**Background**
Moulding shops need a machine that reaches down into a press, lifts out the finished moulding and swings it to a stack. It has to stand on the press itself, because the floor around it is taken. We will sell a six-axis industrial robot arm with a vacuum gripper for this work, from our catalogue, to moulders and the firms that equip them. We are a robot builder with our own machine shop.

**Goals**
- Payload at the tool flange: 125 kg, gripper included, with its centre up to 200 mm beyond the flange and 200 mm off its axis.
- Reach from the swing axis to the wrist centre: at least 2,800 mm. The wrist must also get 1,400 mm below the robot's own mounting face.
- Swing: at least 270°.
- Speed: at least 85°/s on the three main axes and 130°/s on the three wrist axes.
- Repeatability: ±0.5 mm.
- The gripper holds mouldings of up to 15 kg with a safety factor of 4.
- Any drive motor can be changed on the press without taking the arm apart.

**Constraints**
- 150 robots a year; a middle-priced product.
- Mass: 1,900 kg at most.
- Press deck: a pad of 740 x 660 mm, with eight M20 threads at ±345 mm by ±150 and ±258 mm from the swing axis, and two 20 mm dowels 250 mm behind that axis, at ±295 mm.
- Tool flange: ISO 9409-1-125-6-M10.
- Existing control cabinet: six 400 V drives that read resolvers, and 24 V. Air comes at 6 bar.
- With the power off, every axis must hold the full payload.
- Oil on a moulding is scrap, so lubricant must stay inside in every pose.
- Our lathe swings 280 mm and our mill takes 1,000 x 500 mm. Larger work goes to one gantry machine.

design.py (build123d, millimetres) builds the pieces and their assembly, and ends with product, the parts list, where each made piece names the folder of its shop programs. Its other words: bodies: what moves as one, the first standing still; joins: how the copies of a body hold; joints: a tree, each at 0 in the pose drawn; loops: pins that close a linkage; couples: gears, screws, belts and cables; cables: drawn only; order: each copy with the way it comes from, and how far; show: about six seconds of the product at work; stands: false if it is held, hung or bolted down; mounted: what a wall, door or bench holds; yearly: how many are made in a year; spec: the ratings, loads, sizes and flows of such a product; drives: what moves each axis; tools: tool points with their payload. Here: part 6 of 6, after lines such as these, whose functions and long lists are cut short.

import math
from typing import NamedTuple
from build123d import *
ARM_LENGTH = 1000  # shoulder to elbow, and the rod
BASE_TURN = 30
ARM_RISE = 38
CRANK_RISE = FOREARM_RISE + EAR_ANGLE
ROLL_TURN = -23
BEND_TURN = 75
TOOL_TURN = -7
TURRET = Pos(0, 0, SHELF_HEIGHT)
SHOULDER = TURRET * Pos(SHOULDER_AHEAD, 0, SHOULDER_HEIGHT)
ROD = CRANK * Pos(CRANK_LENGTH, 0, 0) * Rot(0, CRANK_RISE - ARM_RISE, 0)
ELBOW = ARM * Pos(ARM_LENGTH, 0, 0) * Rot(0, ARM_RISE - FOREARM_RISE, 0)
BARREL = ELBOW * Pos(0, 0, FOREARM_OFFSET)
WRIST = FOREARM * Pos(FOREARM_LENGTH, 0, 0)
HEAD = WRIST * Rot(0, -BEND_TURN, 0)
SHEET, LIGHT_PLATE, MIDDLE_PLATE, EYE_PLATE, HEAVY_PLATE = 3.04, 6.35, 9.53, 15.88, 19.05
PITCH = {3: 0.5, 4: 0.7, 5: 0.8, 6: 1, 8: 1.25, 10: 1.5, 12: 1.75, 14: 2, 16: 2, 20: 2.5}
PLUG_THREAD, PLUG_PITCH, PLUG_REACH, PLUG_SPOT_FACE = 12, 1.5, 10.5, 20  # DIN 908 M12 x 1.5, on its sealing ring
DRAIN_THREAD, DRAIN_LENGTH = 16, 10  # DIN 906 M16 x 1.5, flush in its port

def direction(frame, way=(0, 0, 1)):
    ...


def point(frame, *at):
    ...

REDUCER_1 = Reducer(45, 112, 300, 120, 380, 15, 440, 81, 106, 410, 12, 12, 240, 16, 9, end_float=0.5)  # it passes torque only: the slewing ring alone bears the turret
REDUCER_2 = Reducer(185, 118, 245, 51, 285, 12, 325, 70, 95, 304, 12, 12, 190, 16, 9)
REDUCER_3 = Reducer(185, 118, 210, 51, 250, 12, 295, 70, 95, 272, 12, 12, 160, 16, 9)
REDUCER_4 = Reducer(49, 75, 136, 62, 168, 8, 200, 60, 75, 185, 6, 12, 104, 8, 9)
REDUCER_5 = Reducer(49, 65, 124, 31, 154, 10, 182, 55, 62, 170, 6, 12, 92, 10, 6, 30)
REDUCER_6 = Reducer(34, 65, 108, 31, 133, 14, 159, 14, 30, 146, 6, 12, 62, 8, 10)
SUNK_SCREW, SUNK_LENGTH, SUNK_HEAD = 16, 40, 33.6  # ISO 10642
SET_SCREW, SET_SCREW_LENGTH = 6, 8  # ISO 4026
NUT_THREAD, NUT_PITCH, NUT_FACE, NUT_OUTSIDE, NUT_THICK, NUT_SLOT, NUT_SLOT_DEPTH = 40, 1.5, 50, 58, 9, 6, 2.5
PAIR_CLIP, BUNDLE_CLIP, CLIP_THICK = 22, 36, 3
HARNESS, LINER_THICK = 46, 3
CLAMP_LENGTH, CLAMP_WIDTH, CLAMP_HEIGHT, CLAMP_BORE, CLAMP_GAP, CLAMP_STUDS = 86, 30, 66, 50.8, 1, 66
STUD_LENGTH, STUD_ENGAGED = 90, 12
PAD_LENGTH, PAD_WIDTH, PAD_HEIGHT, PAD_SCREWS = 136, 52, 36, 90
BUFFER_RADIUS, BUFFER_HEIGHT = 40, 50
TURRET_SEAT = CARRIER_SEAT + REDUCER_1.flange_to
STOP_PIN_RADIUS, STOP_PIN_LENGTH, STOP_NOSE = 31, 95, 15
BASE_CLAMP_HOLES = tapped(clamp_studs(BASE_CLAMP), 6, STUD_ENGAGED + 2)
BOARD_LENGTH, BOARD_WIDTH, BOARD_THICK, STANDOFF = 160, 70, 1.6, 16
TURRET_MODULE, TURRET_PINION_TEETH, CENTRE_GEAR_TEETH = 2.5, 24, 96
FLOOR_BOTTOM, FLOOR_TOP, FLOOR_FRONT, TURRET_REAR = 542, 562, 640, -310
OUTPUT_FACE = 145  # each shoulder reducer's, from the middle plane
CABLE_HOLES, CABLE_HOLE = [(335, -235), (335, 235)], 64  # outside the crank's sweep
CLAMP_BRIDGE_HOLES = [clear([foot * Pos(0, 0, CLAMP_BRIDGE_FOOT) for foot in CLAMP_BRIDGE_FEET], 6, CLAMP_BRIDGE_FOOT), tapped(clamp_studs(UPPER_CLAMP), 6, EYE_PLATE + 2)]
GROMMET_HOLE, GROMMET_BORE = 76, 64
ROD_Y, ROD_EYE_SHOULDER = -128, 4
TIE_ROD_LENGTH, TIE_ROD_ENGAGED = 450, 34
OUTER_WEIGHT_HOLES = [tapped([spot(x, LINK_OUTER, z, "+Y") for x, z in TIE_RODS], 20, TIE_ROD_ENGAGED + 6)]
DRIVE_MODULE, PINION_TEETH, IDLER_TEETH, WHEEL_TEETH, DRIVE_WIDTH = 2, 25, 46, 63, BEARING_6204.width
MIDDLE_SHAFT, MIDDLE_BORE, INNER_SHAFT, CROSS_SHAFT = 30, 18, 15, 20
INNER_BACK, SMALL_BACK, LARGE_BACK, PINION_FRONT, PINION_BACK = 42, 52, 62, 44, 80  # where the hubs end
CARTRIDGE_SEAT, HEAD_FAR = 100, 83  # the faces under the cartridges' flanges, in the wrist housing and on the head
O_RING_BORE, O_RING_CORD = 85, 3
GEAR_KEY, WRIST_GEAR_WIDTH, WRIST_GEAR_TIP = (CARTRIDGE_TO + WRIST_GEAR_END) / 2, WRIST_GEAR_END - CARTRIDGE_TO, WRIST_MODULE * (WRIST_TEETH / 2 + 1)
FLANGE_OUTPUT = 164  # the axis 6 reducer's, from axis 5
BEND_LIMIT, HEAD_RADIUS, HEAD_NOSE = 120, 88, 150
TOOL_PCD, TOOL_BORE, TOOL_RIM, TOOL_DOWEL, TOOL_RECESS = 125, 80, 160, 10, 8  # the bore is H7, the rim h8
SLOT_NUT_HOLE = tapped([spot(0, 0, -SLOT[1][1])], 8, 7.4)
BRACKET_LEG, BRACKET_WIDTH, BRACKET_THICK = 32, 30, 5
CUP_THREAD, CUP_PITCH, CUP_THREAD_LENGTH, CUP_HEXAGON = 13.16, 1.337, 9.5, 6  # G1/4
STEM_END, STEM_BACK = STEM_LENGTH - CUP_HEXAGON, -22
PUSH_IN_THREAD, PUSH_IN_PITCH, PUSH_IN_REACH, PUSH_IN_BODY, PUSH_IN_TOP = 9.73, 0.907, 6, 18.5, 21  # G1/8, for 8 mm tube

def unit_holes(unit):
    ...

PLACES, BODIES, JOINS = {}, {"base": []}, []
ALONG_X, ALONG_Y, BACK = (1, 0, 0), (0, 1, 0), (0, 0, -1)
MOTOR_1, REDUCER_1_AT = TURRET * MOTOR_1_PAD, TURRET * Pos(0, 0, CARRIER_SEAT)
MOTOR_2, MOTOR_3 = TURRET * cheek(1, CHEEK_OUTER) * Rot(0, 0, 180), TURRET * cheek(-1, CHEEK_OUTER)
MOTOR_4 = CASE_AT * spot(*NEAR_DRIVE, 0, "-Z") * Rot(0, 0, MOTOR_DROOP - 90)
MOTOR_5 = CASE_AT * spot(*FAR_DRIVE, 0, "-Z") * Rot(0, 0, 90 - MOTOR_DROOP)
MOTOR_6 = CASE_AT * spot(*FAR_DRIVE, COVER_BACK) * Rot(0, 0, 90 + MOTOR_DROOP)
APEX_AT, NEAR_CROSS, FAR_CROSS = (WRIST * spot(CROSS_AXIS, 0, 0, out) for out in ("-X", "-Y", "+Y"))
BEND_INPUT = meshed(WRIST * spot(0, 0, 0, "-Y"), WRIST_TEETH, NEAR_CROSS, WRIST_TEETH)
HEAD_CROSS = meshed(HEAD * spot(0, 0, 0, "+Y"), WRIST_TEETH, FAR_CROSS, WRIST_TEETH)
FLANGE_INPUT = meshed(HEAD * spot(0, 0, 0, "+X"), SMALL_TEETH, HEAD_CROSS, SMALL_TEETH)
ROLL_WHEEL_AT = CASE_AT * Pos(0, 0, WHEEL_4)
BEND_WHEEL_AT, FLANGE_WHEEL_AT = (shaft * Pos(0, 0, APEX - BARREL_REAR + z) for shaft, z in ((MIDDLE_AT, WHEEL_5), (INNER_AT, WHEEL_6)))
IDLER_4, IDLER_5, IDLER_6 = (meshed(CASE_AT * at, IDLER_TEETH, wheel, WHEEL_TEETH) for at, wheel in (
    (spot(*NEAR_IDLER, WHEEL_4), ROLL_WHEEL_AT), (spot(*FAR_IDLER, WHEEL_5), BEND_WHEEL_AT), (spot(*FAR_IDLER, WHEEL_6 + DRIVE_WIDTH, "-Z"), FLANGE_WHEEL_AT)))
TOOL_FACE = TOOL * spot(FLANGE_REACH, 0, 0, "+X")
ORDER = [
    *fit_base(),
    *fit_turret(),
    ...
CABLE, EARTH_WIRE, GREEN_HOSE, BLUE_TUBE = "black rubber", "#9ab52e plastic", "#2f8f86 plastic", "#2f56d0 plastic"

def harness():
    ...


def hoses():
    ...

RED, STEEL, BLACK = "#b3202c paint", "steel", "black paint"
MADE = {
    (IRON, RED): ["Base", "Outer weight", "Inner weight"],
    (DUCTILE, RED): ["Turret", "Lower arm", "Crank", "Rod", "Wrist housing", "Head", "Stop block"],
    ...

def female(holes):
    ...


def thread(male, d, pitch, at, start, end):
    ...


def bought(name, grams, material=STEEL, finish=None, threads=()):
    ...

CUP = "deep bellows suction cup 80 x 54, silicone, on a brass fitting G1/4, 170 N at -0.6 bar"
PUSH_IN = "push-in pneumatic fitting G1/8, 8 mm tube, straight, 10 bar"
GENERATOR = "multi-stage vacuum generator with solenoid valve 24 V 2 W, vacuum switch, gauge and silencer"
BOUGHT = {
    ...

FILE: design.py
    "Large washer": bought("large or penny washer ISO7093 M6, 18 x 1.6, zinc steel", 2.8, finish="zinc steel"),
    "Trunnion shim": bought("shim ring DIN 988 60 x 75 x 0.5", 6),
    "Carrier shim": bought("shim ring DIN 988 90 x 110 x 0.5", 12),
    "Shaft shim": bought("shim ring DIN 988 15 x 21 x 1", 1.3),
    "Bearing shield": bought("steel sealing ring for taper roller bearing 32008", 8, finish="zinc steel"),
    "O-ring": {"bought": f"ORING {O_RING_BORE}x{O_RING_CORD}"},
    "Earth lug": bought("serrated ring terminal M6 for 6 mm2, tinned copper", 3, "copper", "nickel"),
    "Pair clip": bought(f"rubber-lined clip DIN 3016, {PAIR_CLIP} x 20", 20, finish="zinc steel"),
    "Bundle clip": bought(f"rubber-lined clip DIN 3016, {BUNDLE_CLIP} x 20", 30, finish="zinc steel"),
    "Harness clamp": bought(f"half of a hose and cable clamp DIN 3015-1, group 6, bore {CLAMP_BORE}, aluminium", 140, "aluminium"),
    "Clamp stud": {"bought": f"ROD M6x{STUD_LENGTH}"},
    "Clamp nut": bought("flange lock nut DIN 6926 M6, nylon insert, class 8", 4, finish="zinc steel", threads=[thread(False, 6, PITCH[6], Location(), 0, 6)]),
    "Clamp liner": bought(f"rubber strip {CLAMP_WIDTH} wide and {LINER_THICK} thick, nbr, once round the harness", 17, "rubber", "black rubber"),
    "Cable bush": bought(f"rubber bush for a {CABLE_HOLE} hole in a wall of {FLOOR_TOP - FLOOR_BOTTOM}", 35, "rubber", "black rubber"),
    "Grease nipple": bought("grease nipple DIN 71412 A, M8 x 1.25", 5, finish="zinc steel", threads=[thread(True, 8, PITCH[8], Location(), 0, -6)]),
    "Oil plug": bought("screw plug DIN908 M12x1.5, steel, hexagon socket 6, with copper ring", 14, finish=RED, threads=[thread(True, PLUG_THREAD, PLUG_PITCH, Location(), 0, -PLUG_REACH)]),
    "Drain plug": bought("magnetic drain plug DIN 906, M16 x 1.5 taper, hexagon socket 8", 13, finish="blackened steel",
                         threads=[thread(True, DRAIN_THREAD, PLUG_PITCH, Location(), 0, -DRAIN_LENGTH)]),
    "Vent valve": bought("gearbox vent valve M12x1.5, sprung, opens at 0.2 bar, with copper ring", 22, "brass", threads=[thread(True, PLUG_THREAD, PLUG_PITCH, Location(), 0, -PLUG_REACH)]),
    "Buffer pad": bought(f"polyurethane buffer pad {PAD_LENGTH} x {PAD_WIDTH} x {PAD_HEIGHT} on a steel plate", 480, "polyurethane", "#d9922e plastic"),
    "Round buffer": bought(f"polyurethane buffer {2 * BUFFER_RADIUS} x {BUFFER_HEIGHT} with stud M12", 380, "polyurethane", "#d9922e plastic", [thread(True, 12, PITCH[12], Location(), 0, -18)]),
    "Stop nose": bought(f"polyurethane ring buffer {2 * STOP_PIN_RADIUS} x {STOP_NOSE} on a steel spigot", 110, "polyurethane", "#b3202c plastic"),
    "Grommet": bought(f"rubber grommet {GROMMET_BORE} for a {GROMMET_HOLE} hole", 22, "rubber", "black rubber"),
    "Base socket": bought("modular socket size 16B in its bulkhead housing with grip frame, 690 V, power modules 70 A", 290, "aluminium", "grey paint"),
    "Air coupling": bought("air coupling plug M14, bulkhead", 40, "brass", threads=[thread(True, 14, PITCH[14], Location(), 0, -16)]),
    "Slot nut": bought("T-slot nut for profile, slot 8, M8, steel", 15, finish="zinc steel", threads=female(SLOT_NUT_HOLE)),
    "End cap": bought("end cap for slotted profile 40 x 40", 7, "PA6", "#d8404a plastic"),
    "Angle bracket": bought(f"angle bracket {BRACKET_LEG} x {BRACKET_LEG} x {BRACKET_WIDTH} for slotted profile, steel", 65, finish="zinc steel"),
    "Cup stem": bought("suction cup stem M14, G1/4 and G1/8, with check valve", 160, finish="zinc steel",
                       threads=[thread(True, 14, PITCH[14], Location(), 0, STEM_BACK), thread(False, CUP_THREAD, CUP_PITCH, Pos(0, 0, STEM_END), 0, -CUP_THREAD_LENGTH - 1),
                                thread(False, PUSH_IN_THREAD, PUSH_IN_PITCH, Pos(0, 0, STEM_BACK), 0, PUSH_IN_REACH + 2)]),
    "Push-in body": bought(PUSH_IN, 16.3, "brass", "nickel", [thread(True, PUSH_IN_THREAD, PUSH_IN_PITCH, Location(), 0, -PUSH_IN_REACH)]),
    "Push-in collar": bought(PUSH_IN, 0.42, "pom", BLUE_TUBE),
    "Cup fitting": bought(CUP, 28, "brass", "nickel", [thread(True, CUP_THREAD, CUP_PITCH, Pos(0, 0, -CUP_HEXAGON), 0, -CUP_THREAD_LENGTH)]),
    "Suction cup": bought(CUP, 39, "silicone", "#e8ecf4 plastic"),
    "Valve terminal": bought("valve terminal, six 5/2 solenoid valves 24 V 1.5 W", 3200, "aluminium"),
    "Vacuum generator": bought(GENERATOR, 1900, "aluminium", "#3f62d8 paint", female(unit_holes("generator"))),
    "Generator silencer": bought(GENERATOR, 200, "PA6", "dark grey plastic"),
    "Generator gauge": bought(GENERATOR, 90, finish="white paint"),
    "Generator controls": bought(GENERATOR, 330, "PA6", "black plastic"),
    "Generator solenoid": bought(GENERATOR, 70, "PA6", "black plastic"),
    "Cable duct": bought("cable duct 30 x 36 with lid and terminal strip, 130 long", 150, "PA6", "black plastic", female(unit_holes("duct"))),
    "Junction box": bought("junction box 80 x 60 x 52 with terminals, IP65", 220, "PA6", "dark grey plastic", female(unit_holes("junction box"))),
    "Pressure switch": bought("air pressure switch 1 to 10 bar, 24 V", 160, "aluminium", "#3f62d8 paint", female(unit_holes("pressure switch"))),
    "Vacuum filter": bought("in-line vacuum filter G1/2, with an outlet for four 8 mm tubes", 620, "PA6", "dark grey plastic", female(unit_holes("filter"))),
    "Sunk screw": bought(f"countersunk socket screw ISO 10642, M{SUNK_SCREW} x {SUNK_LENGTH}, class 12.9", 75, finish=RED,
                         threads=[thread(True, SUNK_SCREW, PITCH[SUNK_SCREW], Location(), -10, -SUNK_LENGTH)]),
    "Slotted nut": bought("slotted bearing nut DIN 981 KM8, M40 x 1.5", 85, threads=[thread(False, NUT_THREAD, NUT_PITCH, Location(), 0, NUT_THICK)]),
    "Tab washer": bought("tab washer DIN 5406 MB8", 11),
    "Set screw": {"bought": f"ISO4026 M{SET_SCREW}x{SET_SCREW_LENGTH}"},
    "Cover screw": {"bought": "ISO10642 M6x16", "finish": RED},
    "Standoff": {"bought": f"STANDOFF M3x{STANDOFF}"},
    "Tie rod": {"bought": f"ROD M20x{TIE_ROD_LENGTH}"},
    "Washer M20": {"bought": "ISO7089 M20"},
    "Lock nut": {"bought": "ISO7040 M20"},
    **{name: {"bought": name.replace("Dowel", "ISO2338")} for name in PLACES if name.startswith("Dowel")},
    **{name: {"bought": name.replace("Screw", "ISO4762")} for name in PLACES if name.startswith("Screw")},
}
PIECES = {name: {"folder": name.lower().replace(" ", "_"), "material": material, "finish": finish} for (material, finish), names in MADE.items() for name in names} | BOUGHT
PIECES["Outer weight"]["threads"] = female(OUTER_WEIGHT_HOLES[0])
PIECES["Base"]["threads"] = female(BASE_CLAMP_HOLES)
PIECES["Clamp bridge"]["threads"] = female(CLAMP_BRIDGE_HOLES[1]._replace(depth=EYE_PLATE))
PIECES["Screw M8x16"]["finish"] = "zinc steel"
for size in ("6x10", "6x16", "6x20", "10x30"):  # painted over with the links
    PIECES[f"Screw M{size}"]["finish"] = RED


def hinge(name, on, moves, frame, axis=(0, 0, 1), span=None):
    return {"name": name, "type": "hinge", "on": on, "moves": moves, "at": point(frame, 0, 0, 0), "axis": direction(frame, axis), **({"range": span} if span else {})}


def spindle(body, on, frame, axis=(0, 0, 1)):
    """A shaft or wheel that turns all round."""
    return hinge(body, on, body, frame, axis)


def couple(follows, drive, ratio, *between, **more):
    return {"follows": follows, "drive": drive, "ratio": ratio, "between": list(between), **more}


def keyed_to(shaft, wheel, frame, d):
    """A wheel that is pressed on over its shaft's key."""
    return {"between": [shaft, wheel], "at": point(frame, d / 2, 0, 0), "axis": direction(frame)}

def drive(axis, kind, number, rated, peak, speed, **more):
    return {"joint": f"axis {axis}", "by": [f"{kind} motor stator-{number}", f"{kind} motor rotor-{number}"], "rated": rated, "peak": peak, "speed": speed, "brake": True, **more}


def alone(joint, crank=0):
    """While one axis runs, the brakes hold the others."""
    return {**joint, "after": {f"axis {k}": crank if k == 3 else 0 for k in range(1, 7) if f"axis {k}" != joint["name"]}}


RAISING = (0, -1, 0)
IDLER_RATIO, PINION_RATIO = -WHEEL_TEETH / IDLER_TEETH, -IDLER_TEETH / PINION_TEETH

product = {
    "name": "Six-axis shelf robot, 125 kg, with vacuum gripper",
    "yearly": 150,
    "pieces": PIECES,
    "bodies": BODIES,
    "joins": JOINS,
    "joints": [
        hinge("axis 1", "base", "turret", TURRET * Pos(0, 0, TURRET_SEAT), span=[BASE_TURN - 150, BASE_TURN + 150]),
        # The controller keeps the crank between 22 and 152 degrees ahead of the arm; the arm's two pads are met at 20.5 and 153.5.
        # The turret's buffers take the arm a degree past either end of its range, and the crank half a degree past its highest.
        alone(hinge("axis 2", "turret", "lower arm", SHOULDER * Pos(0, OUTPUT_FACE, 0), RAISING, [-60 - ARM_RISE, 80 - ARM_RISE]), crank=-26),
        alone(hinge("axis 3", "turret", "crank", SHOULDER * Pos(0, -OUTPUT_FACE, 0), RAISING, [73 - CRANK_RISE, 183 - CRANK_RISE])),
        hinge("elbow", "lower arm", "upper arm", ELBOW, RAISING),
        hinge("rod", "crank", "rod", ROD * Pos(0, ROD_Y, 0), RAISING),
        # The bare wrist has these ranges. With this gripper and its hoses on, the controller keeps axis 5 within 100 degrees and the rolls within the hoses' slack
        alone(hinge("axis 4", "upper arm", "forearm", BARREL, ALONG_X, [-270 - ROLL_TURN, 270 - ROLL_TURN])),
        alone(hinge("axis 5", "forearm", "head", WRIST, RAISING, [-BEND_LIMIT - BEND_TURN, BEND_LIMIT - BEND_TURN])),
        alone(hinge("axis 6", "head", "tool", HEAD * Pos(FLANGE_OUTPUT, 0, 0), ALONG_X, [-270 - TOOL_TURN, 270 - TOOL_TURN])),
        spindle("centre gear", "turret", TURRET * Pos(0, 0, TURRET_SEAT)), spindle("rotor 1", "turret", MOTOR_1),
        spindle("rotor 2", "turret", MOTOR_2), spindle("rotor 3", "turret", MOTOR_3),
        spindle("roll wheel", "upper arm", ROLL_WHEEL_AT), spindle("idler 4", "upper arm", IDLER_4), spindle("rotor 4", "upper arm", MOTOR_4, BACK),
        spindle("bend wheel", "upper arm", BEND_WHEEL_AT), spindle("idler 5", "upper arm", IDLER_5), spindle("rotor 5", "upper arm", MOTOR_5, BACK),
        spindle("flange wheel", "upper arm", FLANGE_WHEEL_AT), spindle("idler 6", "upper arm", IDLER_6, BACK), spindle("rotor 6", "upper arm", MOTOR_6),
        spindle("middle shaft", "forearm", APEX_AT * Pos(0, 0, PINION_BACK)), spindle("inner shaft", "forearm", APEX_AT * Pos(0, 0, PINION_FRONT)),
        spindle("near shaft", "forearm", NEAR_CROSS * Pos(0, 0, CARTRIDGE_SEAT)), spindle("bend input", "forearm", BEND_INPUT * Pos(0, 0, CARTRIDGE_SEAT)),
        spindle("far shaft", "forearm", FAR_CROSS * Pos(0, 0, CARTRIDGE_SEAT)), spindle("head gear", "forearm", HEAD_CROSS * Pos(0, 0, GEAR_KEY)),
        spindle("head shaft", "head", HEAD_CROSS * Pos(0, 0, CARTRIDGE_SEAT)), spindle("flange input", "head", FLANGE_INPUT * Pos(0, 0, HEAD_NOSE)),
    ],
    "loops": [
        {"between": ["rod", "upper arm"], "at": point(ROD, ARM_LENGTH, ROD_Y, 0), "axis": [0, 1, 0]},
        keyed_to("middle shaft", "bend wheel", BEND_WHEEL_AT * Pos(0, 0, 10), MIDDLE_SHAFT),
        keyed_to("inner shaft", "flange wheel", FLANGE_WHEEL_AT, INNER_SHAFT),
        keyed_to("head shaft", "head gear", HEAD_CROSS * Pos(0, 0, GEAR_KEY), CROSS_SHAFT),
    ],
    "couples": [
        couple("centre gear", "axis 1", REDUCER_1.ratio, "Reducer 1 centre gear-1", "Reducer 1 carrier-1", unit=True),
        couple("rotor 1", "centre gear", -CENTRE_GEAR_TEETH / TURRET_PINION_TEETH, "Turret pinion-1", "Reducer 1 centre gear-1"),
        couple("rotor 2", "axis 2", -REDUCER_2.ratio, "Reducer 2 input gear-1", "Reducer 2 carrier-1", unit=True),
        couple("rotor 3", "axis 3", REDUCER_3.ratio, "Reducer 3 input gear-1", "Reducer 3 carrier-1", unit=True),
        couple("roll wheel", "axis 4", REDUCER_4.ratio, "Reducer 4 input-1", "Reducer 4 carrier-1", unit=True),
        couple("idler 4", "roll wheel", IDLER_RATIO, "Idler-1", "Roll wheel-1"),
        couple("rotor 4", "idler 4", PINION_RATIO, "Wrist pinion-1", "Idler-1"),
        couple("bend input", "axis 5", -REDUCER_5.ratio, "Reducer 5 input-1", "Reducer 5 carrier-1", unit=True),
        couple("near shaft", "bend input", -1, "Wrist gear-1", "Wrist gear-2"),
        couple("middle shaft", "near shaft", -1, "Large mitre pinion-1", "Large mitre gear-1"),
        couple("idler 5", "bend wheel", IDLER_RATIO, "Idler-2", "Bend wheel-1"),
        couple("rotor 5", "idler 5", PINION_RATIO, "Bend pinion-1", "Idler-2"),
        couple("flange input", "axis 6", -REDUCER_6.ratio, "Reducer 6 input-1", "Reducer 6 carrier-1", unit=True),
        couple("head shaft", "flange input", -1, "Small mitre-2", "Small mitre-1"),
        couple("far shaft", "head gear", -1, "Wrist gear-3", "Wrist gear-4"),
        couple("inner shaft", "far shaft", -1, "Inner mitre-1", "Small mitre-3"),
        couple("idler 6", "flange wheel", IDLER_RATIO, "Idler-3", "Flange wheel-1"),
        couple("rotor 6", "idler 6", PINION_RATIO, "Wrist pinion-2", "Idler-3"),
    ],
    # Each rating is the lower of the reducer's, at a mean of 10 rpm, and motor x ratio x 0.8 (0.75 through the mitres).
    # Within the controller's limit, weight, lubricants and payload ask 5,420 N m of axis 2 and 3,570 of axis 3; speeding up at full stretch draws on the peak torque.
    # Motor 6 turns with axis 4 as well as with axis 5
    "drives": [drive(1, "Main", 1, 3500, 7800, 100), drive(2, "Shoulder", 1, 5500, 12200, 97), drive(3, "Main", 2, 4200, 9300, 97), drive(4, "Wrist", 1, 620, 1550, 146),
               drive(5, "Wrist", 2, 600, 1500, 146, **{"with": "axis 4"}), drive(6, "Wrist", 3, 410, 1000, 210, **{"with": "axis 5"})],
    "tools": [{"on": "Tool flange-1", "at": point(TOOL_FACE, 0, 0, 0), "payload_kg": 125}],
    # The cabinet is left out; its three cables end at the base's sockets.
    # 400 V, three phases, from the cabinet's six fused drives: sockets 1 and 2 to motors 1 and 3 (4 x 4 mm2; 19 A, 50 for a second), to motor 2 (4 x 4 mm2; 25 A, 66 for
    # a second) and to 4, 5 and 6 (4 x 1.5 mm2; 4 A, 13 for a second). Each cable's fourth core earths its motor; two wires of 6 mm2 earth the plate and the base.
    # The stop is of category 1: the drives brake and hold, the brakes' contactor opens, and only then is the torque switched off.
    # 24 V, 6 A, from behind that contactor: socket 3 to the board, whose six fused outputs, each wired to its own drive's brake command,
    # lift the brakes (1 A and 0.6 A) through a pair in each motor's power cable; with the supply off, every brake is on. A 36 V clamp ends a coil's current quickly.
    # 24 V, 0.1 A, unswitched: socket 3 to the board's counter.
    # 7 V, 10 kHz: each resolver and thermistor, by a screened cable to socket 3, where the board taps it. The board counts the turns; without mains it pulses the resolvers from its cell.
    # 24 V, 0.5 A: socket 3 to the valve terminal, and on to the generator's valves and the two switches.
    # Air, 6 bar: coupling to terminal; one hose drives the generator and one blows the part off. Vacuum, -0.6 bar: generator, filter, and four cups of 170 N, each behind a check valve.
    # With a factor of 4 on their 680 N, this gripper takes mouldings of up to 17 kg; the 125 kg are the bare flange's.
    # The fourteen leads through axis 1 are torsion-rated. From clamp to clamp they lie untied in a loose braided sleeve, which keeps them from chafing on the tube.
    "cables": harness() + hoses(),
    "order": ORDER,
    "show": [{"move": {f"axis {k + 1}": angle for k, angle in enumerate(angles)}, "seconds": seconds} for *angles, seconds in (
        (-25, 24, 22, 23, -31, 7, 1.2),
        (-25, 2, 30, 23, -39, 7, 0.9),
        (-25, 40, 44, 23, -53, 7, 1),
        (75, 26, 34, -40, -130, 97, 1.6),
        (0, 0, 0, 0, 0, 0, 1.5))],
    "stands": False,
    "mounted": ["Base-1"],
    "spec": {"grams": 1700000,
             "volts": 400, "mates": [["Tool flange-1", f"PCD {TOOL_PCD}"]], "loads": [{"on": "Tool flange-1", "newtons": 1230, "way": [0, 0, -1]}]},
}
